We supply handling components to builders of small pick-and-place robots, who fit them to their own arms. They are asking for a pneumatic radial gripper, whose two jaws swing aside so that the arm can leave the work without a retracting stroke.

1. Each jaw swings 90° from parallel to open. The jaws move together and centre the work. At least 3° of travel past parallel remains, so that the work stops them.
2. At 6 bar it holds 50 g by friction (coefficient 0.2, safety factor 2). Total closing torque is at least 11 N·cm throughout the swing.
3. Supply: filtered air, 2 to 8 bar, from the robot's 5/2 valve through two M3 fittings.
4. At rest, a jaw withstands 14 N along the gripper at the finger screw, and 0.5 N·m about its swing axis.
5. Up to 4 cycles a second at 5 to 50 °C, without outside shock absorbers.
6. At most 68 x 27 x 16 mm with the jaws shut, 60 mm swept width and 45 g.
7. Mounting on either broad face: two M3 through threads 15 mm apart, 11.5 mm from the rear, each with a 5 H8 sleeve seat 1.2 mm deep. Mounting on the rear face: two M3 threads on a diagonal, 16 mm apart across the width and 8 mm through the thickness, about a central 2 H8 hole.
8. Customers' fingers have a 6.7 mm wide foot and one M2.5 screw. They must not turn on it.
9. No electrics of its own, but places for two of the customer's 4 mm drop-in magnetic cylinder switches, for open and gripped.
10. 4,000 a year, at a works cost of no more than €45.

We are a small precision machine shop. Any mould or die must open in two halves without slides, and assembly is by hand with a bench press.

# The design

**What 50 g and 11 N·cm ask of the cylinder**

The payload is modest. With a friction of 0.2 and a factor of 2, each finger must press with 0.49 × 2 / (2 × 0.2) = 2.5 N. The torque target is the harder one, and it must hold at every angle.

For the drive I compare two layouts. In the first, a pin on an arm of each jaw works in a cross slot in the piston rod. Over a 90° swing the arm stands 45° off square at both ends, where only 71% of its torque remains. With the 32 N of closing force I expect, it needs an arm of 4.9 mm just to reach 11 N·cm, and the pin slides under load at every stroke. In the second, a rack on both sides of the rod turns a pinion for each jaw. Its torque is the same at every angle, and the jaws are tied together, so they centre the work. I take the rack.

A pitch radius of 4 mm gives 14.3° per millimetre, so 90° needs 6.3 mm of stroke. I make it module 0.4 with 20 teeth. Module 0.5 would leave 16 teeth, which are undercut at a 20° pressure angle.

The bore is boxed in from both sides. I assume 80% efficiency and a 3.95 mm rod. At 6 bar, 9 mm gives 0.8 × 0.6 × π/4 × (81 − 15.6) × 4 = 99 N·mm, which is too little. A 12 mm bore reaches the mounting threads, since 7.5 − 1.5 − 6 leaves no wall. With 10 mm the closing force is 31.8 N, the torque is 12.7 N·cm, and 1.0 mm of wall remains beside the threads. Hoop stress there is about 0.8 × 5 / 1.0 = 4 MPa at 8 bar.

**Two housings from one bar**

The rear face has to carry a mounting pattern, so I bore the cylinder blind from the front. A separate gear head closes it. Both are sawn from the same 24 x 14 mm bar of 6061-T6, milled and hard anodised, so the shop stocks one section. Between them they trap a turned acetal gland, which seals the bore and the rod and centres the head. Its flange is 0.9 mm thick in a 1.0 mm seat, so the four M1.6 screws pull metal on metal. A 2 mm spring pin clocks the head.

In front of its flange the head thins to a 5.4 mm tongue. It carries the pinions in 9 mm pockets 11 mm apart and guides the rod between them. Each jaw is a fork astride this tongue. The rod is 420 stainless, turned, toothed, hardened and ground. Its teeth stop 1.3 mm short of the rod seal with the jaws fully shut, so the seal always runs on a plain diameter.

**Bearings in a tongue 5.4 mm thick**

A 6 x 10 mm ball bearing would reach within 0.5 mm of the rod's axis and cut into the rod. Four flanged phosphor bronze bushes fit, and they cost less. They are pressed in from the faces, and their 0.62 mm flanges are also the thrust faces for the forks. The pinion, 6.75 mm long, is the fork's spacer. Pressing the shaft in draws both ears on to its ends, and the 6.64 mm over the flanges leaves the jaw 0.11 mm of end float before anodising.

A square shaft in 42CrMo4 passes through both ears and the pinion. Twenty teeth on a square repeat at every quarter turn, so the pinion cannot be keyed wrongly.

The static 0.5 N·m is the governing load. It puts 500 / 4 = 125 N on a tooth, against 25 N from the air at 8 bar. The rack is cut in a round rod, so the teeth touch over about 2.6 mm at the pitch line. The tooth stress is 125 / (2.6 × 0.4 × 0.32) = 375 MPa, which calls for hardened 42CrMo4 (yield about 900 MPa) in the pinion. In the jaw's ears the square presses with about 75 MPa: 500 N·mm on flats 1.24 mm either side of centre, over some 3.3 mm of length. The press fit adds to that: 0.02 mm on 3 mm is 0.7%, and A380 yields at about 0.2%, so the interference must come down.

**8,000 jaws a year**

Each minute of milling on a jaw costs 133 hours a year. With €45 for the whole gripper, I die-cast the jaw in A380 and machine the fork, the square and the finger thread. The jaw is symmetrical about its middle plane, so one casting serves left and right. Its draft runs both ways from the plane of the inner lips, so the die needs no slides. A channel 6.8 mm wide on both faces keeps the finger's foot square, and the M2.5 thread is 18.5 mm from the jaw axis.

The tongue covers, hub caps and nose plug are small PA6 mouldings with ribbed stems that press in. They carry no working load.

**Stopping four times a second**

Unthrottled, the piston would strike its ends hard through very small teeth. A 0.5 mm hole in each port chokes the air. At about 200 m/s, referred to the supply's density, and a flow coefficient of 0.8, the piston runs at 200 × 0.196 × 0.8 / 78.5 = 0.4 m/s. A hole that fine at the bottom of a port is awkward to drill, so it goes into a turned brass jet that is pressed in.

Rubber buffers stand 0.3 mm proud of the piston's metal noses at both ends. Each has a gap, so that air gets behind it when it is seated. The aluminium piston also carries its seal, an acetal guide ring that keeps metal off the bore, and a bought ring magnet. Two C-slots in the underside follow the magnet's travel. Both air ports are on the right side, and no hose or cable runs inside.

**Putting it together**

1. Jets and spring pin are pressed into the body.
2. The gland, with its rings, goes over the rod's plain end, so no tooth passes the seal. The finished piston is screwed on with threadlocker, and this cartridge is pushed into the bore.
3. The head, with its lower bushes in place, goes over the rack and is screwed down.
4. The pinions drop in with their marks towards the rack's first gap. Upper bushes and covers follow.
5. The jaws slide on and the shafts are pressed through. Caps and plug close the rest.

The jaw hubs then stand in front of the head screws. Changing a seal means pressing the shafts out, so this is a works repair. The buyer has yet to agree to that.

**Check against the brief**

- Swing: met past parallel, with 5.7°. The 90.2° open, where the front buffer touches, leaves 0.02 mm of stroke for all tolerances, so their sum must be worked out.
- Closing torque: met by calculation, 12.7 N·cm at every angle; the 80% efficiency is to be tested.
- Payload: met at 6 bar for work gripped up to 63.6 / 2.5 = 25 mm from the jaw axis. Level with the finger screw, each jaw presses with 63.6 / 18.5 = 3.4 N, a factor of 2.8. At 2 bar friction holds only 0.46 N against a weight of 0.49 N, so 50 g is not a rating for low pressure.
- Air: the M3 ports are met and stress at 8 bar is low, at 4 MPa; leakage and starting at 2 bar are to be tested.
- Jaw loads: 14 N is worst on an open jaw, where it turns with 14 × 18.5 = 259 N·mm, about half of the 0.5 N·m. The teeth bear both, by calculation, with the piston on an end stop; the ears' strength waits on their press fit. Air alone cannot hold the jaw still against either. A jaw forced shut until the rear buffer is squeezed flush goes 10° past parallel, and its fork then clears the tongue's nose by less than 0.05 mm; whether they touch is to be tested, and the fork's root must be cut deeper. Above about 30 N at the jaw tip, the square passes 0.6 of the casting's yield.
- Four cycles a second: a stroke takes about 17 ms of the 125 ms available. The jaws reach 100 rad/s, so a limit on the fingers' inertia must be worked out from the tooth load at the stops. Buffer and tooth life with customers' fingers is to be tested.
- Temperature: the guide ring grows about 0.03 mm relative to the bore at 50 °C, within its 0.08 mm play; friction is to be tested at both limits.
- Size: met, 60.8 x 24 x 14 mm, and about 54.4 mm swept.
- Mass: met by estimate at about 40 g, half of it the body; to be weighed.
- Mounting patterns and finger seat: met. Broad faces: M3 15 mm apart, 11.5 mm from the rear, seats 5 H8 x 1.2 mm. Rear: M3 at 16 x 8 mm about a 2 H8 hole. Finger: 6.8 mm channel for the 6.7 mm foot.
- Switches: the slots are there, for switches up to 15.2 mm long, but an arm bolted to the underside covers them unless it is relieved there. The one for "gripped" ends 1.4 mm beyond the magnet's middle with the jaws parallel, so the switch must sense close to its tip; to be tested. Its length and the arm's relief are questions for the buyer.
- Cost: not costed, so the €45 isn't shown; a costing must precede release. The cast jaw, the shared bar, the plain bushes and the parts common to both sides serve it.
- Tooling and assembly: met, with two-part tools and press fits.

Three more points stay open. Without air there is no grip, since I have no room for a spring; I must ask the buyer about a pilot-operated check valve in the closing line. The fixed tongue stands 9.6 mm ahead of the open jaws' inner faces, so fingers must be long enough to reach past it, if the buyer agrees. The wall between each switch slot and the lower head screw is only 0.6 mm, for which a safe tightening torque must be found.

design.py (build123d, millimetres) builds the pieces and their assembly, and ends with product, the parts list, where each made piece names the folder of its shop programs. Its other words: bodies: what moves as one, the first standing still; joins: how the copies of a body hold; joints: a tree, each at 0 in the pose drawn; stops: copies that meet at the end of a range; couples: gears, screws, belts and cables; order: each copy with the way it comes from, and how far; show: about six seconds of the product at work; stands: false if it is held, hung or bolted down; mounted: what a wall, door or bench holds; part_of: the larger machine; yearly: how many are made in a year; spec: the ratings, loads, sizes and flows of such a product; drives: what moves each axis; tools: tool points with their payload.

FILE: design.py
"""Pneumatic radial gripper, size 10: a double rack on the piston rod swings two jaws through 90 degrees each."""
from math import acos, atan2, cos, degrees, hypot, pi, radians, sin, sqrt, tan

from build123d import *


# Stations along y, from the jaw axes towards the rear
JAW_TIP, NOSE_TIP, SHOULDER, NOTCH_BACK, SEAM, REAR = -21.3, -9.6, 5.7, 7.8, 9.5, 39.5
WIDTH, THICK, BAR_R, EDGE = 24, 14, 0.4, 0.2
AXIS_Z = THICK / 2
PIVOT_X = 5.5
LEAD = 0.3  # lead-in chamfers
SEAL_LEAD_ANGLE = 60
DRAFT = 1  # on the die-cast jaws, the caps' skirts and the plug's hollow

# Cylinder body
BORE, BORE_DEPTH = 10, 24
SEAT_D, SEAT_DEPTH = 11.5, 1  # seat of the gland's flange
MOUNT_M, MOUNT_X, MOUNT_Y = 3, 7.5, 28
SLEEVE_D, SLEEVE_DEPTH = 5, 1.2  # 5 H8 seats for ZBH-5 centring sleeves
PORT_M, PORT_DEPTH, PASSAGE_D = 3, 4.5, 0.8  # M3 x 0.5 air ports
JET_SEAT_D, JET_SEAT_DEPTH = 2, 6.2  # 2 H7
JET_D, JET_L, JET_LEAD, THROTTLE_D = 2.03, 2, 0.6, 0.5  # a pressed jet in each port holds the piston to about 0.4 m/s
SWITCH_D, SWITCH_MOUTH = 4.2, 3.2  # 4 mm C-slots for short drop-in cylinder switches, one for open and one for gripped
SWITCH_X, SWITCH_Z, SWITCH_L = 9.1, -4.7, 15.2  # in the underside, from the seam along the magnet's travel
BASE_HOLES, BASE_DEPTH = ((8, 4), (-8, -4)), 7  # M3 in the rear face
CENTRE_D, CENTRE_DEPTH = 2, 3.5  # 2 H8 centring hole in the rear face
SCREW_M, SCREW_L, SCREW_DEPTH, SCREW_CLEAR = 1.6, 5, 5, 1.8  # set with threadlocker
SCREW_X, SCREW_Z = 5.6, 5.2
PIN_HOLE, PIN_X, PIN_Z = 2.1, 10.1, 5.1
PIN_D, PIN_L, PIN_DEPTH = 2, 6, 4.5  # spring pin that clocks the head

# Gear head
TONGUE, NOSE_FLAT, NOSE_BLEND, NOTCH_W = 5.4, 5, 3, 4.2
NOSE_R = WIDTH / 2 - PIVOT_X
GUIDE_D = 4
POCKET_D = 9  # 9 H7
PILOT_D, PILOT_DEPTH = 8, 1.2

# Jaw, about its own axis
JAW_H, JAW_W, WEB, FORK, FORK_ROOT = 11, 4.8, 4, 6.8, -8.5
CHANNEL = (JAW_W - WEB) / 2
HUB_R = 4.3  # under the cap
THROAT_R, THROAT_AT, HEEL_Y, JAW_EDGE_R = 4, -99, -1.5, 0.3
FINGER_M, FINGER_Y = 2.5, -18.5  # M2.5 for the user's finger, which the channel keeps square
DIMPLE_D, DIMPLE_DEPTH, DIMPLE_DRAFT, DIMPLE_YS = 2.5, 0.3, 10, (-15, -11.5)

# Jaw bushes, along their own axis from the tongue's face: the journals run in them and the forks on their flanges
BEARING_D, BUSH_D, BUSH_DEPTH, FORK_PLAY = 6, 9.03, 1.15, 0.05
PINION_L = FORK - FORK_PLAY  # the pinion is the fork's spacer: pressing the shaft in draws both ears on to its ends
END_FLOAT = 0.11  # the pinion's length over both flanges; the tongue's hard anodising takes a quarter of it
BUSH_TIP_D = 8.1  # the lead-in also clears the rod
BUSH_FLANGE_D, BUSH_FLANGE_L = 9.7, (PINION_L - END_FLOAT - TONGUE) / 2

# Rack and pinions
MODULE, TEETH, PRESSURE_ANGLE, BACKLASH = 0.4, 20, 20, 0.02
PITCH_R, PITCH = MODULE * TEETH / 2, pi * MODULE
TIP_D, TOOTH_LEAD = 2 * (PITCH_R + MODULE), 0.4
RACK_LINE = PIVOT_X - PITCH_R
RACK_GAPS = 9
RACK_FLATS, RACK_END = 2 * (RACK_LINE + MODULE), (RACK_GAPS - 2) * PITCH
GEAR_W, JOURNAL_D = 2.9, 5.95  # the pressed bushes close and the pressed shaft swells the journals, which takes half of their play
SHAFT_SQUARE, SQUARE, JAW_SQUARE = 3.01, 3, 2.99  # the shaft is pressed through the pinion and both ears of the jaw
JAW_SQUARE_R = 0.2  # rounded corners keep the die-cast ears from cracking over the pressed shaft
SQUARE_PILOT, PEG_HOLE = 2.9, 1.5
SHAFT_D, SHAFT_LEAD = 3.9, 0.6
MARK_D, MARK_DEPTH, MARK_R = 0.6, 0.2, 2.25  # timing mark, in line with the tooth that takes the rack's first gap
OPEN_STROKE, SHUT_STROKE = 6.3, 0.4  # from parallel jaws to the buffers: 90 degrees out, 6 degrees in

# Gland, along its own axis from the seam
GLAND_L, GLAND_PILOT_L, GLAND_PLAY, GLAND_BORE = 5, 1, 0.06, 4.05
FLANGE_D, FLANGE_L = 11.4, 0.9  # thinner than its seat, so that the head is screwed down on metal
GLAND_GROOVE_AT, GLAND_GROOVE_W, GLAND_GROOVE_D, ROD_GROOVE_D = 1.5, 1.5, 8.4, 5.75
GLAND_RING, ROD_RING, PISTON_RING = (8, 1), (4, 1), (7, 1.5)  # the two sliding rings are greased and squeezed 10%

# Buffers of 90 Shore A, one on each nose of the piston; the gap lets the air behind a seated buffer
BUFFER_D, BUFFER_BORE, BUFFER_T, BUFFER_GAP, BUFFER_PROUD = 9, 6, 1, 1.5, 0.3
PORT_YS = (SEAM + GLAND_L + BUFFER_T / 2, SEAM + BORE_DEPTH - BUFFER_T / 2)  # closing port, opening port

# Piston, along its own axis from the front nose, and rod
PISTON_D, PISTON_NOSE_D, PISTON_LAND = 9.7, 5.9, 1.1
PISTON_NOSE_L = BUFFER_T - BUFFER_PROUD
PISTON_L = BORE_DEPTH - GLAND_L - OPEN_STROKE - SHUT_STROKE - 2 * BUFFER_PROUD
PISTON_Y = SEAM + GLAND_L + OPEN_STROKE + BUFFER_PROUD
MAGNET_D, MAGNET_BORE, MAGNET_L = 9, 6, 3
BAND_D, BAND_BORE, BAND_L = 9.92, 8, 3  # the guide ring keeps the piston's metal off the bore
BAND_SEAT_D, BAND_AT = 7.97, PISTON_NOSE_L + MAGNET_L
PISTON_GROOVE_D, PISTON_GROOVE_W = 7.3, 2
LANDS_END = PISTON_L - PISTON_NOSE_L
PISTON_GROOVE_AT = LANDS_END - PISTON_LAND - PISTON_GROOVE_W
LANDS_AT = PISTON_GROOVE_AT - PISTON_LAND
SOCKET_DEPTH, SLOT_L, SLOT_W, SLOT_DEPTH = 2, 4.2, 1, 1.2
STUD_M, STUD_PITCH, STUD_L, STUD_HOLE_DEPTH = 2.5, 0.45, 5.5, 9  # set with threadlocker in a blind hole
RELIEF_D, RELIEF_W = 1.9, 1.5
ROD_D, ROD_FRONT = 3.95, -1.1  # the guide's hard anodising takes half of the play
ROD_REAR = PISTON_Y + SOCKET_DEPTH

# Blue mouldings
WALL = 0.6
PLATE_ROOM, PLATE_SETBACK = 0.15, 0.1  # round the bushes and before the shoulder, for the polyamide to swell
PLATE_PEG_X, PLATE_PEG_Y = 3.6, -6.1
CAP_D, SKIRT_H, SKIRT_GAP, SKIRT_GAP_AT = 10, 1.5, 85, -58
PLUG_D, PLUG_RIM, PLUG_DIMPLE_D, PLUG_DIMPLE_DEPTH = 4.3, 0.15, 1.2, 0.15
PEG_L, PLUG_L, PLUG_WALL = 2.5, 1.8, 0.9
RIB_W, RIB_PRESS, RIB_ROOM = 0.3, 0.3, 0.1  # crush ribs stand over their hole's size, and the stem under it

PIVOTS = [(-PIVOT_X, 0), (PIVOT_X, 0)]
MOUNTS = [(-MOUNT_X, MOUNT_Y), (MOUNT_X, MOUNT_Y)]
SCREWS = [(sx * SCREW_X, sz * SCREW_Z) for sz in (1, -1) for sx in (-1, 1)]
SWITCHES = [(-SWITCH_X, SWITCH_Z), (SWITCH_X, SWITCH_Z)]
PLATE_PEGS = [(-PLATE_PEG_X, PLATE_PEG_Y), (PLATE_PEG_X, PLATE_PEG_Y)]


def across(y):
    """The plane across the cylinder at y, with x and z as its axes, facing the jaws."""
    return Plane.XZ.offset(-y)


def polar(r, angle):
    return r * cos(radians(angle)), r * sin(radians(angle))


def rims(builder, d):
    """The round edges of that diameter."""
    return builder.edges().filter_by(GeomType.CIRCLE).filter_by(lambda edge: abs(2 * edge.radius - d) < 1e-4)


def nose_tangent():
    """Where the tongue's right flank leaves the arc about the jaw axis."""
    dx, dy = NOSE_FLAT / 2 - PIVOT_X, NOSE_TIP
    x, y = polar(NOSE_R, degrees(atan2(dy, dx) + acos(NOSE_R / hypot(dx, dy))))
    return PIVOT_X + x, y


def nose_outline(back):
    """Plan of the tongue and of the plates that lie on it, from the tip to y = back."""
    with BuildSketch() as plan:
        with BuildLine():
            Polyline((0, NOSE_TIP), (NOSE_FLAT / 2, NOSE_TIP), nose_tangent())
            RadiusArc(nose_tangent(), (WIDTH / 2, 0), -NOSE_R)
            Polyline((WIDTH / 2, 0), (WIDTH / 2, back), (0, back))
            mirror(about=Plane.YZ)
        make_face()
        tip = plan.vertices().group_by(Axis.Y)[0].sort_by(Axis.X)
        fillet([tip[0], tip[-1]], NOSE_BLEND)
    return plan.sketch


def half_section(*corners):
    """Half section of a round piece about z, from (diameter, z) corners."""
    with BuildSketch(Plane.XZ) as section:
        with BuildLine():
            Polyline(*[(d / 2, z) for d, z in corners], close=True)
        make_face()
    return section.sketch


def make_cylinder_body():
    with BuildPart() as body:
        with BuildSketch(across(REAR)):
            RectangleRounded(WIDTH, THICK, BAR_R)
        extrude(amount=REAR - SEAM)
        ends = body.faces().sort_by(Axis.Y)
        chamfer(ends[0].edges() + ends[-1].edges(), EDGE)
        # Blind bore, with the gland's seat and a lead-in for the seals
        with Locations(across(SEAM)):
            Hole(SEAT_D / 2, SEAT_DEPTH)
        chamfer(rims(body, SEAT_D).sort_by(Axis.Y)[0], EDGE)
        with Locations(across(SEAM + SEAT_DEPTH)):
            CounterSinkHole(BORE / 2, BORE / 2 + LEAD, BORE_DEPTH - SEAT_DEPTH, SEAL_LEAD_ANGLE)
        # Screws and pin of the gear head
        with Locations(across(SEAM)):
            with Locations(*SCREWS):
                Hole(SCREW_M / 2, SCREW_DEPTH)
            with Locations((PIN_X, PIN_Z)):
                CounterSinkHole(PIN_D / 2, PIN_D / 2 + EDGE, PIN_DEPTH, 90)
        # Mounting threads, with a sleeve seat in each broad face
        with Locations(*MOUNTS):
            Hole(MOUNT_M / 2)
        with Locations((0, 0, THICK / 2), (0, 0, -THICK / 2)):
            with Locations(*MOUNTS):
                Hole(SLEEVE_D / 2, SLEEVE_DEPTH)
        mouths = rims(body, SLEEVE_D).group_by(Axis.Z)
        chamfer(mouths[0] + mouths[-1], EDGE)
        # Air ports with the seats of their jets
        with Locations(Plane.YZ.offset(WIDTH / 2)):
            with Locations(*[(y, 0) for y in PORT_YS]):
                Hole(PORT_M / 2, PORT_DEPTH)
                CounterBoreHole(PASSAGE_D / 2, JET_SEAT_D / 2, JET_SEAT_DEPTH, WIDTH / 2)
        # C-slots for the cylinder switches
        with BuildSketch(across(SEAM)):
            with Locations(*SWITCHES):
                Circle(SWITCH_D / 2)
        extrude(amount=-SWITCH_L, mode=Mode.SUBTRACT)
        with BuildSketch(Plane.XY.offset(SWITCH_Z)):
            with Locations(*[(x, SEAM) for x, _ in SWITCHES]):
                SlotOverall(2 * SWITCH_L, SWITCH_MOUTH, rotation=90)
        extrude(amount=-SWITCH_D, mode=Mode.SUBTRACT)
        # Rear mounting face
        with Locations(across(REAR)):
            Hole(CENTRE_D / 2, CENTRE_DEPTH)
            with Locations(*BASE_HOLES):
                Hole(MOUNT_M / 2, BASE_DEPTH)
    return body.part


def make_gear_head():
    plan = nose_outline(SHOULDER)
    with BuildPart() as head:
        with BuildSketch(across(SEAM)):
            RectangleRounded(WIDTH, THICK, BAR_R)
        extrude(amount=SEAM - SHOULDER)
        chamfer(head.faces().sort_by(Axis.Y)[-1].edges(), EDGE)
        extrude(plan, amount=TONGUE / 2, both=True)
        # Pinion pockets and rod guide
        with Locations(*PIVOTS):
            Hole(POCKET_D / 2)
        chamfer(rims(head, POCKET_D), EDGE)
        with Locations(across(NOSE_TIP)):
            CounterSinkHole(GUIDE_D / 2, GUIDE_D / 2 + LEAD, SEAM - NOSE_TIP, 90)
        # Holes for the pegs of both plates
        with Locations(*PLATE_PEGS):
            Hole(PEG_HOLE / 2)
        # Notches for the screw heads
        with BuildSketch(across(NOTCH_BACK)):
            with GridLocations(2 * SCREW_X, 2 * SCREW_Z + NOTCH_W, 2, 2):
                SlotCenterToCenter(NOTCH_W, NOTCH_W, rotation=90)
        extrude(amount=NOTCH_BACK - SHOULDER, mode=Mode.SUBTRACT)
        with BuildSketch(across(SEAM)):
            with Locations(*SCREWS):
                Circle(SCREW_CLEAR / 2)
            with Locations((PIN_X, PIN_Z)):
                Circle(PIN_HOLE / 2)
        extrude(amount=SEAM - SHOULDER, mode=Mode.SUBTRACT)
        # Recess that centres the head on the gland
        with Locations(across(SEAM)):
            Hole(PILOT_D / 2, PILOT_DEPTH)
        for d in (PILOT_D, GUIDE_D):
            chamfer(rims(head, d).sort_by(Axis.Y)[-1], LEAD)
        chamfer(rims(head, PIN_HOLE), EDGE)
    return head.part


def jaw_form():
    """The right jaw without its holes. Its draft runs both ways from x = 0, the plane of the inner lips."""
    slope = tan(radians(DRAFT))
    throat_y = -sqrt((HUB_R + THROAT_R) ** 2 - THROAT_R ** 2)
    throat, neck = polar(CAP_D / 2, THROAT_AT), polar(HUB_R, THROAT_AT)
    heel = polar(HUB_R, degrees(atan2(HEEL_Y, JAW_W)))
    with BuildPart() as jaw:
        with BuildSketch():
            with BuildLine():
                Polyline((0, throat_y), (0, JAW_TIP), (JAW_W, JAW_TIP + JAW_W * slope), (JAW_W, HEEL_Y), heel)
                ThreePointArc(heel, (0, HUB_R), neck)
                Line(neck, throat)
                RadiusArc(throat, (0, throat_y), THROAT_R)
            make_face()
        extrude(amount=JAW_H, both=True)
        # Outer cheeks, drafted both ways from the parting
        with BuildSketch(Plane.XZ):
            low = JAW_H / 2 - JAW_H * slope
            Polygon((JAW_H, -low), (JAW_H, low), (0, JAW_H / 2), (-JAW_H, low), (-JAW_H, -low), (0, -JAW_H / 2), align=None)
        extrude(amount=2 * JAW_TIP, both=True, mode=Mode.INTERSECT)
        # The arm's edges are rounded, from the tip to the cap
        fillet(jaw.edges().filter_by(lambda edge: edge.center().Y < -CAP_D / 2), JAW_EDGE_R)
        # Fork and finger channels: only the web stays between the cheeks
        with BuildSketch():
            Rectangle(2 * JAW_H, -4 * JAW_TIP)
            with Locations((CHANNEL, FORK_ROOT)):
                Rectangle(WEB, -JAW_TIP, align=(Align.MIN, Align.MAX), mode=Mode.SUBTRACT)
        extrude(amount=FORK / 2, both=True, mode=Mode.SUBTRACT)
        # Lead-in at the mouth of the fork
        with BuildSketch(Plane.YZ):
            with Locations((HUB_R, 0)):
                RegularPolygon(FORK / 2 + LEAD, 4)
        extrude(amount=HUB_R, both=True, mode=Mode.SUBTRACT)
        # Ejector lands, sunk below the finger's seat
        with BuildSketch(Plane.YZ.offset(CHANNEL)):
            with Locations(*[(y, 0) for y in DIMPLE_YS]):
                Circle(DIMPLE_D / 2)
        extrude(amount=DIMPLE_DEPTH, taper=DIMPLE_DRAFT, mode=Mode.SUBTRACT)
    return jaw.part


def make_jaw():
    form = jaw_form()
    with BuildPart() as jaw:
        add(form)
        # Square for the shaft
        with Locations(Pos(0, 0, JAW_H / 2), Rot(180, 0, 0) * Pos(0, 0, JAW_H / 2)):
            CounterSinkHole(SQUARE_PILOT / 2, SQUARE / 2 + LEAD, JAW_H / 2, 90)
        with BuildSketch():
            RectangleRounded(JAW_SQUARE, JAW_SQUARE, JAW_SQUARE_R)
        extrude(amount=JAW_H, both=True, mode=Mode.SUBTRACT)
        # Finger thread, countersunk in both channels
        with Locations(*[Location((JAW_W / 2 + side * WEB / 2, FINGER_Y, 0), (0, side * 90, 0)) for side in (1, -1)]):
            CounterSinkHole(FINGER_M / 2, FINGER_M / 2 + EDGE, WEB / 2, 90)
    return jaw.part


def pinion_outline():
    """Involute teeth, one of them on +x."""
    base, root, tip = PITCH_R * cos(radians(PRESSURE_ANGLE)), PITCH_R - 1.25 * MODULE, TIP_D / 2

    def half_angle(r):
        involute = lambda a: tan(a) - a
        return degrees((PITCH / 2 - BACKLASH) / (2 * PITCH_R) + involute(radians(PRESSURE_ANGLE)) - involute(acos(base / r)))

    radii = [base + (tip - base) * (k / 5) ** 1.5 for k in range(6)]
    foot, step = half_angle(base), 360 / TEETH
    with BuildSketch() as outline:
        with BuildLine():
            for at in (k * step for k in range(TEETH)):
                for side in (-1, 1):
                    Line(polar(root, at + side * foot), polar(base, at + side * foot))
                    Spline(*[polar(r, at + side * half_angle(r)) for r in radii])
                ThreePointArc(polar(tip, at - half_angle(tip)), polar(tip, at), polar(tip, at + half_angle(tip)))
                ThreePointArc(polar(root, at + foot), polar(root, at + step / 2), polar(root, at + step - foot))
        make_face()
    return outline.sketch


def make_pinion():
    teeth = pinion_outline()
    with BuildPart() as pinion:
        # The teeth's ends are chamfered to slide into mesh
        Cylinder(TIP_D / 2, GEAR_W)
        chamfer(rims(pinion, TIP_D), TOOTH_LEAD)
        extrude(teeth, amount=GEAR_W, both=True, mode=Mode.INTERSECT)
        Cylinder(JOURNAL_D / 2, PINION_L)
        ends = rims(pinion, JOURNAL_D).group_by(Axis.Z)
        chamfer(ends[0] + ends[-1], LEAD)
        with Locations(Pos(0, 0, PINION_L / 2), Rot(180, 0, 0) * Pos(0, 0, PINION_L / 2)):
            CounterSinkHole(SQUARE_PILOT / 2, SQUARE / 2 + LEAD, PINION_L / 2, 90)
        with BuildSketch():
            Rectangle(SQUARE, SQUARE)
        extrude(amount=PINION_L, both=True, mode=Mode.SUBTRACT)
        with Locations((-MARK_R, 0, PINION_L / 2)):
            Hole(MARK_D / 2, MARK_DEPTH)
    return pinion.part


def make_jaw_shaft():
    with BuildPart() as shaft:
        Cylinder(SHAFT_D / 2, JAW_H)
        chamfer(rims(shaft, SHAFT_D), SHAFT_LEAD)
        with BuildSketch():
            Rectangle(SHAFT_SQUARE, SHAFT_SQUARE)
        extrude(amount=JAW_H, both=True, mode=Mode.INTERSECT)
        # Hole for the pegs of both caps
        Hole(PEG_HOLE / 2)
        chamfer(rims(shaft, PEG_HOLE), EDGE)
    return shaft.part


def make_rack_rod():  # along z, which is the product's y
    flank = tan(radians(PRESSURE_ANGLE))
    root = RACK_LINE - 1.25 * MODULE
    floor, mouth = ((PITCH / 2 + BACKLASH) / 2 + (x - RACK_LINE) * flank for x in (root, GUIDE_D / 2))
    end = ROD_REAR + STUD_L
    blank = half_section(
        (0, ROD_FRONT), (ROD_D - 2 * LEAD, ROD_FRONT), (ROD_D, ROD_FRONT + LEAD), (ROD_D, ROD_REAR - LEAD), (ROD_D - 2 * LEAD, ROD_REAR),
        (RELIEF_D, ROD_REAR), (RELIEF_D, ROD_REAR + RELIEF_W), (STUD_M, ROD_REAR + RELIEF_W), (STUD_M, end - LEAD), (STUD_M - 2 * LEAD, end), (0, end))
    with BuildPart() as rod:
        revolve(blank, Axis.Z)
        # Flats and tooth gaps on both sides; above and below, the ground diameter runs unbroken through the guide
        with BuildSketch(Plane.XZ):
            with Locations((RACK_FLATS / 2, ROD_FRONT)):
                Rectangle(MODULE, RACK_END - ROD_FRONT, align=Align.MIN)
            with Locations(*[(0, (k - 1) * PITCH) for k in range(RACK_GAPS)]):
                Polygon((root, -floor), (GUIDE_D / 2, -mouth), (GUIDE_D / 2, mouth), (root, floor), align=None)
            mirror(about=Plane.YZ)
        extrude(amount=ROD_D, both=True, mode=Mode.SUBTRACT)
    return rod.part


def make_piston():
    groove_end = PISTON_GROOVE_AT + PISTON_GROOVE_W
    section = half_section(
        (0, 0), (PISTON_NOSE_D - 2 * LEAD, 0), (PISTON_NOSE_D, LEAD), (PISTON_NOSE_D, BAND_AT),
        (BAND_SEAT_D - 2 * LEAD, BAND_AT), (BAND_SEAT_D, BAND_AT + LEAD), (BAND_SEAT_D, LANDS_AT), (PISTON_D, LANDS_AT),
        (PISTON_D, PISTON_GROOVE_AT), (PISTON_GROOVE_D, PISTON_GROOVE_AT), (PISTON_GROOVE_D, groove_end), (PISTON_D, groove_end),
        (PISTON_D, LANDS_END - LEAD), (PISTON_D - 2 * LEAD, LANDS_END), (PISTON_NOSE_D, LANDS_END),
        (PISTON_NOSE_D, PISTON_L - LEAD), (PISTON_NOSE_D - 2 * LEAD, PISTON_L), (0, PISTON_L))
    with BuildPart() as piston:
        revolve(section, Axis.Z)
        # Screwdriver slot
        with BuildSketch(Plane.XY.offset(PISTON_L)):
            SlotOverall(SLOT_L, SLOT_W)
        extrude(amount=-SLOT_DEPTH, mode=Mode.SUBTRACT)
        with Locations(Rot(180, 0, 0)):
            CounterSinkHole(GUIDE_D / 2, GUIDE_D / 2 + LEAD, SOCKET_DEPTH, 90)
            Hole(STUD_M / 2, STUD_HOLE_DEPTH)
    return piston.part


def make_gland():
    pilot, spigot = PILOT_D - GLAND_PLAY, BORE - GLAND_PLAY
    start, end = GLAND_GROOVE_AT, GLAND_GROOVE_AT + GLAND_GROOVE_W
    section = half_section(
        (GLAND_BORE, -GLAND_PILOT_L), (pilot - 2 * LEAD, -GLAND_PILOT_L), (pilot, LEAD - GLAND_PILOT_L), (pilot, 0),
        (FLANGE_D, 0), (FLANGE_D, FLANGE_L), (spigot, FLANGE_L),
        (spigot, start), (GLAND_GROOVE_D, start), (GLAND_GROOVE_D, end), (spigot, end),
        (spigot, GLAND_L - LEAD), (spigot - 2 * LEAD, GLAND_L), (GLAND_BORE, GLAND_L),
        (GLAND_BORE, end), (ROD_GROOVE_D, end), (ROD_GROOVE_D, start), (GLAND_BORE, start))
    with BuildPart() as gland:
        revolve(section, Axis.Z)
        chamfer(gland.edges().filter_by(GeomType.CIRCLE).group_by(Axis.Z)[0].sort_by(SortBy.RADIUS)[0], LEAD)
    return gland.part


def make_guide_ring():
    with BuildPart() as ring:
        with BuildSketch():
            Circle(BAND_D / 2)
            Circle(BAND_BORE / 2, mode=Mode.SUBTRACT)
        extrude(amount=BAND_L)
        chamfer(ring.edges().filter_by(GeomType.CIRCLE), EDGE)
    return ring.part


def make_buffer():
    with BuildPart() as buffer:
        with BuildSketch():
            Circle(BUFFER_D / 2)
            Circle(BUFFER_BORE / 2, mode=Mode.SUBTRACT)
            Rectangle(BUFFER_D, BUFFER_GAP, align=(Align.MIN, Align.CENTER), mode=Mode.SUBTRACT)
        extrude(amount=BUFFER_T)
    return buffer.part


def make_throttle_jet():
    section = half_section((0, 0), (JET_D - 2 * LEAD, 0), (JET_D, JET_LEAD), (JET_D, JET_L), (0, JET_L))
    with BuildPart() as jet:
        revolve(section, Axis.Z)
        Hole(THROTTLE_D / 2)
    return jet.part


def make_jaw_bush():
    section = half_section(
        (BEARING_D, -BUSH_DEPTH), (BUSH_TIP_D, -BUSH_DEPTH), (BUSH_D, LEAD - BUSH_DEPTH), (BUSH_D, 0), (BUSH_FLANGE_D, 0),
        (BUSH_FLANGE_D, BUSH_FLANGE_L - EDGE), (BUSH_FLANGE_D - 2 * EDGE, BUSH_FLANGE_L), (BEARING_D, BUSH_FLANGE_L))
    with BuildPart() as bush:
        revolve(section, Axis.Z)
        chamfer(rims(bush, BEARING_D).sort_by(Axis.Z)[0], EDGE)
    return bush.part


def ribbed_stem(hole, length, ribs):
    """A stem along -z whose ribs are crushed in the hole."""
    tips, core = hole + RIB_PRESS, hole - RIB_ROOM
    envelope = half_section((0, 0), (tips, 0), (tips, 2 * LEAD - length), (core - LEAD, -length), (0, -length))
    with BuildPart() as stem:
        with BuildSketch():
            Circle(core / 2)
            with PolarLocations(0, ribs):
                Rectangle(tips, RIB_W, align=(Align.MIN, Align.CENTER))
        extrude(amount=-length)
        revolve(envelope, Axis.Z, mode=Mode.INTERSECT)
    return stem.part


def make_bearing_plate():
    """The cover round the bushes; it carries no load."""
    plan, peg = nose_outline(SHOULDER - PLATE_SETBACK), ribbed_stem(PEG_HOLE, PEG_L, 3)
    with BuildPart() as plate:
        extrude(plan, amount=WALL, dir=(0, 0, 1))
        # Room for the bushes' flanges, under the caps
        with Locations(*PIVOTS):
            Hole(BUSH_FLANGE_D / 2 + PLATE_ROOM)
        # Pegs that are pressed into the tongue
        with Locations(*PLATE_PEGS):
            add(peg)
    return plate.part


def make_hub_cap():
    peg = ribbed_stem(PEG_HOLE, PEG_L, 3)
    with BuildPart() as cap:
        with BuildSketch():
            Circle(CAP_D / 2)
        extrude(amount=WALL)
        fillet(cap.edges().sort_by(Axis.Z)[-1], EDGE)
        # Skirt round the hub, open towards +x for the jaw's arm
        with BuildSketch():
            Circle(CAP_D / 2)
            Circle(CAP_D / 2 - WALL, mode=Mode.SUBTRACT)
            Polygon((0, 0), polar(CAP_D, -SKIRT_GAP / 2), polar(CAP_D, SKIRT_GAP / 2), align=None, mode=Mode.SUBTRACT)
        extrude(amount=-SKIRT_H, taper=DRAFT)
        add(peg)
    return cap.part


def make_nose_plug():
    core = GUIDE_D - RIB_ROOM
    stem = ribbed_stem(GUIDE_D, PLUG_L, 6)
    # The head's cone stops in the chamfer of the rod guide
    head = half_section((0, 0), (PLUG_D, 0), (PLUG_D, -PLUG_RIM), (PLUG_D - 2 * LEAD, -PLUG_RIM - LEAD), (0, -PLUG_RIM - LEAD))
    with BuildPart() as plug:
        revolve(head, Axis.Z)
        add(stem)
        with BuildSketch(Plane.XY.offset(-PLUG_L)):
            Circle(core / 2 - PLUG_WALL)
        extrude(amount=PLUG_L - PLUG_WALL, taper=DRAFT, mode=Mode.SUBTRACT)
        with BuildSketch():
            Circle(PLUG_DIMPLE_D / 2)
        extrude(amount=-PLUG_DIMPLE_DEPTH, taper=45, mode=Mode.SUBTRACT)
    return plug.part


def make_o_ring(bore, cord):
    with BuildPart() as ring:
        Torus((bore + cord) / 2, cord / 2)
    return ring.part


def make_magnet():
    with BuildPart() as magnet:
        with BuildSketch():
            Circle(MAGNET_D / 2)
            Circle(MAGNET_BORE / 2, mode=Mode.SUBTRACT)
        extrude(amount=MAGNET_L)
        chamfer(rims(magnet, MAGNET_BORE), EDGE)
    return magnet.part


def make_spring_pin(wall=0.4, slit=0.2):  # ISO 8752, closed from 2.3 to its hole
    with BuildPart() as pin:
        with BuildSketch():
            Circle(PIN_D / 2)
        extrude(amount=PIN_L)
        chamfer(pin.edges().filter_by(GeomType.CIRCLE), EDGE)
        with BuildSketch():
            Circle(PIN_D / 2 - wall)
            Rectangle(PIN_D, slit, align=(Align.MAX, Align.CENTER))
        extrude(amount=PIN_L, mode=Mode.SUBTRACT)
    return pin.part


def make_head_screw(head_d=3.2, head_h=1.3, crown_r=0.65, cross=(1.7, 0.45), cross_depth=0.8):  # ISO 7045 M1.6
    with BuildPart() as screw:
        with BuildSketch():
            Circle(head_d / 2)
        extrude(amount=head_h)
        fillet(screw.edges().sort_by(Axis.Z)[-1], crown_r)
        with BuildSketch(Plane.XY.offset(head_h)):
            Rectangle(*cross)
            Rectangle(*cross, rotation=90)
        extrude(amount=-cross_depth, mode=Mode.SUBTRACT)
        with BuildSketch():
            Circle(SCREW_M / 2)
        extrude(amount=-SCREW_L)
    return screw.part


def rearward(y, x=0, z=0):
    """Places a round piece at y with its z towards the rear."""
    return Location((x, y, AXIS_Z + z), (-90, 0, 0))


def forward(y, x=0, z=0):
    """Places a round piece at y with its z towards the jaws."""
    return Location((x, y, AXIS_Z + z), (90, 0, 0))


if __name__ == "__main__":
    middle = Location((0, 0, AXIS_Z))
    sides = [Rot(0, 0, 0), Rot(0, 180, 0)]  # the underside has the same plate, caps and screws as the top
    hubs = [middle * side * Pos(PIVOT_X, 0, 0) for side in sides]  # right, left
    cap_seats = [hub * Rot(0, 0, SKIRT_GAP_AT) * Rot(flip, 0, 0) * Pos(0, 0, JAW_H / 2) for hub in hubs for flip in (0, 180)]
    gland_rings_y = SEAM + GLAND_GROOVE_AT + GLAND_GROOVE_W / 2
    jaw, pinion, shaft = make_jaw(), make_pinion(), make_jaw_shaft()
    plate, cap, head_screw = make_bearing_plate(), make_hub_cap(), make_head_screw()
    bush, buffer, jet = make_jaw_bush(), make_buffer(), make_throttle_jet()
    assembly = Compound(children=[
        middle * make_cylinder_body(),  # Cylinder body-1
        *[Location((WIDTH / 2 - JET_SEAT_DEPTH, y, AXIS_Z), (0, 90, 0)) * jet for y in PORT_YS],  # Throttle jet
        middle * make_gear_head(),  # Gear head-1
        *[hub * Rot(flip, 0, 0) * Pos(0, 0, TONGUE / 2) * bush for hub in hubs for flip in (0, 180)],  # Jaw bush
        *[forward(NOTCH_BACK, x, z) * head_screw for x, z in SCREWS],  # Head screw
        forward(SEAM + PIN_DEPTH, PIN_X, PIN_Z) * make_spring_pin(),  # Spring pin-1
        rearward(SEAM) * make_gland(),  # Gland-1
        rearward(gland_rings_y) * make_o_ring(*GLAND_RING),  # Gland seal-1
        rearward(gland_rings_y) * make_o_ring(*ROD_RING),  # Rod seal-1
        rearward(0) * make_rack_rod(),  # Rack rod-1
        rearward(PISTON_Y) * make_piston(),  # Piston-1
        rearward(PISTON_Y + PISTON_GROOVE_AT + PISTON_GROOVE_W / 2) * make_o_ring(*PISTON_RING),  # Piston seal-1
        rearward(PISTON_Y + LANDS_AT - BAND_L) * make_guide_ring(),  # Guide ring-1
        rearward(PISTON_Y + PISTON_NOSE_L) * make_magnet(),  # Magnet ring-1
        *[rearward(PISTON_Y + at) * buffer for at in (-BUFFER_PROUD, LANDS_END)],  # Buffer
        *[middle * side * Pos(0, 0, TONGUE / 2) * plate for side in sides],  # Bearing plate
        forward(NOSE_TIP) * make_nose_plug(),  # Nose plug-1
        *[middle * Rot(0, 0, turn) * Pos(PIVOT_X, 0, 0) * pinion for turn in (0, 180)],  # Pinion
        *[hub * jaw for hub in hubs],  # Jaw
        *[hub * shaft for hub in hubs],  # Jaw shaft
        *[seat * cap for seat in cap_seats],  # Hub cap
    ])

RATED_BAR, MOST_BAR = 6, 8
EFFICIENCY = 0.8
PUSH, PULL = (EFFICIENCY * pi / 4 * (BORE ** 2 - d ** 2) / 10 for d in (0, ROD_D))  # newtons a bar, opening and closing
SWING = degrees(1 / PITCH_R)  # degrees of a jaw for a millimetre of stroke
JAW_RANGE = [-SHUT_STROKE * SWING, OPEN_STROKE * SWING]
FRONT, BACK, UP, DOWN, RIGHT = [0, -1, 0], [0, 1, 0], [0, 0, 1], [0, 0, -1], [1, 0, 0]
BLUE = "#3272b8 plastic"

product = {
    "name": "Pneumatic radial gripper, size 10",
    "yearly": 4000,
    "pieces": {
        "Cylinder body": {"folder": "cylinder_body", "material": "aluminium 6061-T6", "finish": "hard anodised aluminium"},
        "Gear head": {"folder": "gear_head", "material": "aluminium 6061-T6", "finish": "#b2b3aa hard anodised aluminium"},
        "Jaw": {"folder": "jaw", "material": "aluminium A380", "finish": "#bdbdbb nickel"},
        "Pinion": {"folder": "pinion", "material": "alloy steel 42CrMo4", "finish": "steel"},
        "Jaw shaft": {"folder": "jaw_shaft", "material": "alloy steel 42CrMo4", "finish": "steel"},
        "Rack rod": {"folder": "rack_rod", "material": "stainless steel 420", "finish": "stainless steel",
                     "threads": [{"male": True, "d": STUD_M, "pitch": STUD_PITCH, "from": [0, 0, ROD_REAR + RELIEF_W], "to": [0, 0, ROD_REAR + STUD_L]}]},
        "Piston": {"folder": "piston", "material": "aluminium 6061-T6", "finish": "aluminium",
                   "threads": [{"male": False, "d": STUD_M, "pitch": STUD_PITCH, "from": [0, 0, SOCKET_DEPTH], "to": [0, 0, STUD_HOLE_DEPTH - 2 * STUD_PITCH]}]},
        "Gland": {"folder": "gland", "material": "acetal (POM)", "finish": "white plastic"},
        "Guide ring": {"folder": "guide_ring", "material": "acetal (POM)", "finish": "white plastic"},
        "Buffer": {"folder": "buffer", "material": "rubber NBR", "finish": "black rubber"},
        "Throttle jet": {"folder": "throttle_jet", "material": "brass C360", "finish": "brass"},
        "Jaw bush": {"folder": "jaw_bush", "material": "phosphor bronze", "finish": "#5a4630 bronze"},
        "Bearing plate": {"folder": "bearing_plate", "material": "PA6", "finish": BLUE},
        "Hub cap": {"folder": "hub_cap", "material": "PA6", "finish": BLUE},
        "Nose plug": {"folder": "nose_plug", "material": "PA6", "finish": BLUE},
        "Head screw": {"bought": f"ISO7045 M{SCREW_M}x{SCREW_L}"},
        "Spring pin": {"bought": f"slotted spring pin ISO 8752 {PIN_D} x {PIN_L}", "material": "spring steel", "finish": "blackened steel", "grams": 0.1},
        "Piston seal": {"bought": "ORING {}x{}".format(*PISTON_RING), "material": "rubber NBR"},
        "Gland seal": {"bought": "ORING {}x{}".format(*GLAND_RING), "material": "rubber NBR"},
        "Rod seal": {"bought": "ORING {}x{}".format(*ROD_RING), "material": "rubber NBR"},
        "Magnet ring": {"bought": f"bonded NdFeB ring magnet {MAGNET_D} x {MAGNET_BORE} x {MAGNET_L}", "finish": "black paint", "grams": 0.6},
    },
    "bodies": {
        "housing": ["Cylinder body-1", "Gear head-1"],
        "piston": ["Piston-1", "Rack rod-1", "Piston seal-1", "Guide ring-1", "Magnet ring-1", "Buffer-1", "Buffer-2"],
        "right jaw": ["Jaw-1", "Pinion-1", "Jaw shaft-1", "Hub cap-1", "Hub cap-2"],
        "left jaw": ["Jaw-2", "Pinion-2", "Jaw shaft-2", "Hub cap-3", "Hub cap-4"],
    },
    # The magnet shuts in the guide ring, and the forks shut in the bushes
    "joins": [
        ["Spring pin-1", "Cylinder body-1", "press"],
        ["Nose plug-1", "Gear head-1", "press"],
        ["Magnet ring-1", "Piston-1", "glue"],
        ["Buffer-1", "Magnet ring-1", "glue"],
        ["Buffer-2", "Piston-1", "glue"],
        *[[f"Throttle jet-{n}", "Cylinder body-1", "press"] for n in (1, 2)],
        *[[f"Jaw bush-{n}", "Gear head-1", "press"] for n in (1, 2, 3, 4)],
        *[[f"Bearing plate-{n}", "Gear head-1", "press"] for n in (1, 2)],
        *[[f"Jaw shaft-{n}", f"{hub}-{n}", "press"] for n in (1, 2) for hub in ("Jaw", "Pinion")],
        *[[f"Hub cap-{n}", f"Jaw shaft-{(n + 1) // 2}", "press"] for n in (1, 2, 3, 4)],
    ],
    "joints": [
        {"name": "stroke", "type": "slide", "on": "housing", "moves": "piston", "at": [0, PISTON_Y, AXIS_Z], "axis": FRONT, "range": [-SHUT_STROKE, OPEN_STROKE]},
        {"name": "right swing", "type": "hinge", "on": "housing", "moves": "right jaw", "at": [PIVOT_X, 0, AXIS_Z], "axis": UP, "range": JAW_RANGE},
        {"name": "left swing", "type": "hinge", "on": "housing", "moves": "left jaw", "at": [-PIVOT_X, 0, AXIS_Z], "axis": DOWN, "range": JAW_RANGE},
    ],
    "couples": [
        {"follows": "right swing", "drive": "stroke", "ratio": SWING, "between": ["Pinion-1", "Rack rod-1"]},
        {"follows": "left swing", "drive": "stroke", "ratio": SWING, "between": ["Pinion-2", "Rack rod-1"]},
    ],
    "stops": [
        {"joint": "stroke", "at": OPEN_STROKE, "between": ["Buffer-1", "Gland-1"]},
        {"joint": "stroke", "at": -SHUT_STROKE, "between": ["Buffer-2", "Cylinder body-1"]},
    ],
    # Supply: air at 2 to 8 bar from the robot's 5/2 valve to the two M3 ports.
    # The gripper has no electric part: the robot's two cylinder switches clamp in the C-slots and read the piston's magnet.
    # At 6 bar both jaws together give 15 N cm opening and 13 N cm closing; the drive has the closing figures both ways
    "drives": [{"joint": "stroke", "by": ["Cylinder body-1", "Piston-1"], "rated": round(RATED_BAR * PULL),
                "peak": int(MOST_BAR * PULL), "speed": 350}],
    "tools": [{"on": "Jaw-1", "at": [PIVOT_X + CHANNEL, FINGER_Y, AXIS_Z], "payload_kg": 0.05}],
    # The O-rings are stretched or folded into their grooves
    "order": [
        {"put": ["Cylinder body-1"]},
        {"put": ["Throttle jet-1", "Throttle jet-2"], "from": RIGHT, "travel": 10},
        {"put": ["Spring pin-1"], "from": FRONT, "travel": 10},
        {"group": "gland", "steps": [
            {"put": ["Gland-1"]},
            {"put": ["Rod seal-1"], "from": BACK, "travel": 8},
            {"put": ["Gland seal-1"], "from": BACK, "travel": 8}]},
        {"group": "piston", "steps": [
            {"put": ["Piston-1"]},
            {"put": ["Piston seal-1"], "from": BACK, "travel": 10},
            {"put": ["Guide ring-1"], "from": FRONT, "travel": 10},
            {"put": ["Magnet ring-1"], "from": FRONT, "travel": 10},
            {"put": ["Buffer-1"], "from": FRONT, "travel": 10},
            {"put": ["Buffer-2"], "from": BACK, "travel": 10}]},
        {"group": "cartridge", "steps": [
            {"put": ["Rack rod-1"]},
            {"put": ["@gland"], "from": BACK, "travel": 25},
            {"put": ["@piston"], "from": BACK, "travel": 12}]},
        # Gripped by the rack's flats, which face sideways, and pushed to the rear buffer; its seals keep it so
        {"put": ["@cartridge"], "from": FRONT, "travel": 30},
        {"group": "head", "steps": [
            {"put": ["Gear head-1"]},
            {"put": ["Jaw bush-2", "Jaw bush-3"], "from": DOWN, "travel": 10}]},
        {"put": ["@head"], "from": FRONT, "travel": 20},
        {"put": [f"Head screw-{n}" for n in (1, 2, 3, 4)], "from": FRONT, "travel": 25},
        # The pinions stand in the lower bushes, marks up and towards the rack's first gap; from here on they keep the rack from turning
        {"put": ["Pinion-1", "Pinion-2"], "from": UP, "travel": 15},
        {"put": ["Jaw bush-1", "Jaw bush-4"], "from": UP, "travel": 10},
        {"put": ["Bearing plate-1"], "from": UP, "travel": 10},
        {"put": ["Bearing plate-2"], "from": DOWN, "travel": 10},
        # Each jaw is held at its shut angle, lower ear on the anvil, and its shaft is pressed down to the anvil
        {"put": ["Jaw-1"], "from": FRONT, "travel": 20},
        {"put": ["Jaw shaft-1"], "from": UP, "travel": 15},
        {"put": ["Jaw-2"], "from": FRONT, "travel": 20},
        {"put": ["Jaw shaft-2"], "from": UP, "travel": 15},
        {"put": ["Hub cap-1", "Hub cap-4"], "from": UP, "travel": 8},
        {"put": ["Hub cap-2", "Hub cap-3"], "from": DOWN, "travel": 8},
        {"put": ["Nose plug-1"], "from": FRONT, "travel": 18},
    ],
    "show": [
        {"move": {"stroke": OPEN_STROKE}, "seconds": 1.6},
        {"move": {"stroke": -SHUT_STROKE}, "seconds": 1.6},
        {"move": {"stroke": OPEN_STROKE}, "seconds": 1.2},
        {"move": {"stroke": 0}, "seconds": 1.6},
    ],
    "part_of": "pick-and-place robot",
    "stands": False,
    "mounted": ["Cylinder body-1"],
    "spec": {
        "size": [WIDTH, REAR - JAW_TIP, THICK],
        "grams": 39,
        "mates": [["Cylinder body-1", f"M{MOUNT_M}"], ["Jaw-1", f"M{FINGER_M}"]],
        "work": [{"drive": "stroke", "by": "fluid", "out": "right swing", "travel": 90, "newtons": 75, "rated": round(RATED_BAR * PUSH)}],
        "loads": [{"in": "Cylinder body-1", "bar": MOST_BAR},
                  {"on": "Jaw-1", "newtons": 14, "way": FRONT, "at": [PIVOT_X + JAW_W / 2, FINGER_Y, AXIS_Z]},
                  {"joint": "right swing", "newton_metres": 0.5}],  # static moment on a jaw
        "flows": [{"of": "air", "bar": MOST_BAR, "in": [WIDTH / 2 - 1, y, AXIS_Z], "out": [(BORE + BUFFER_D) / 4, y, AXIS_Z], "bore": THROTTLE_D} for y in PORT_YS],
    },
}
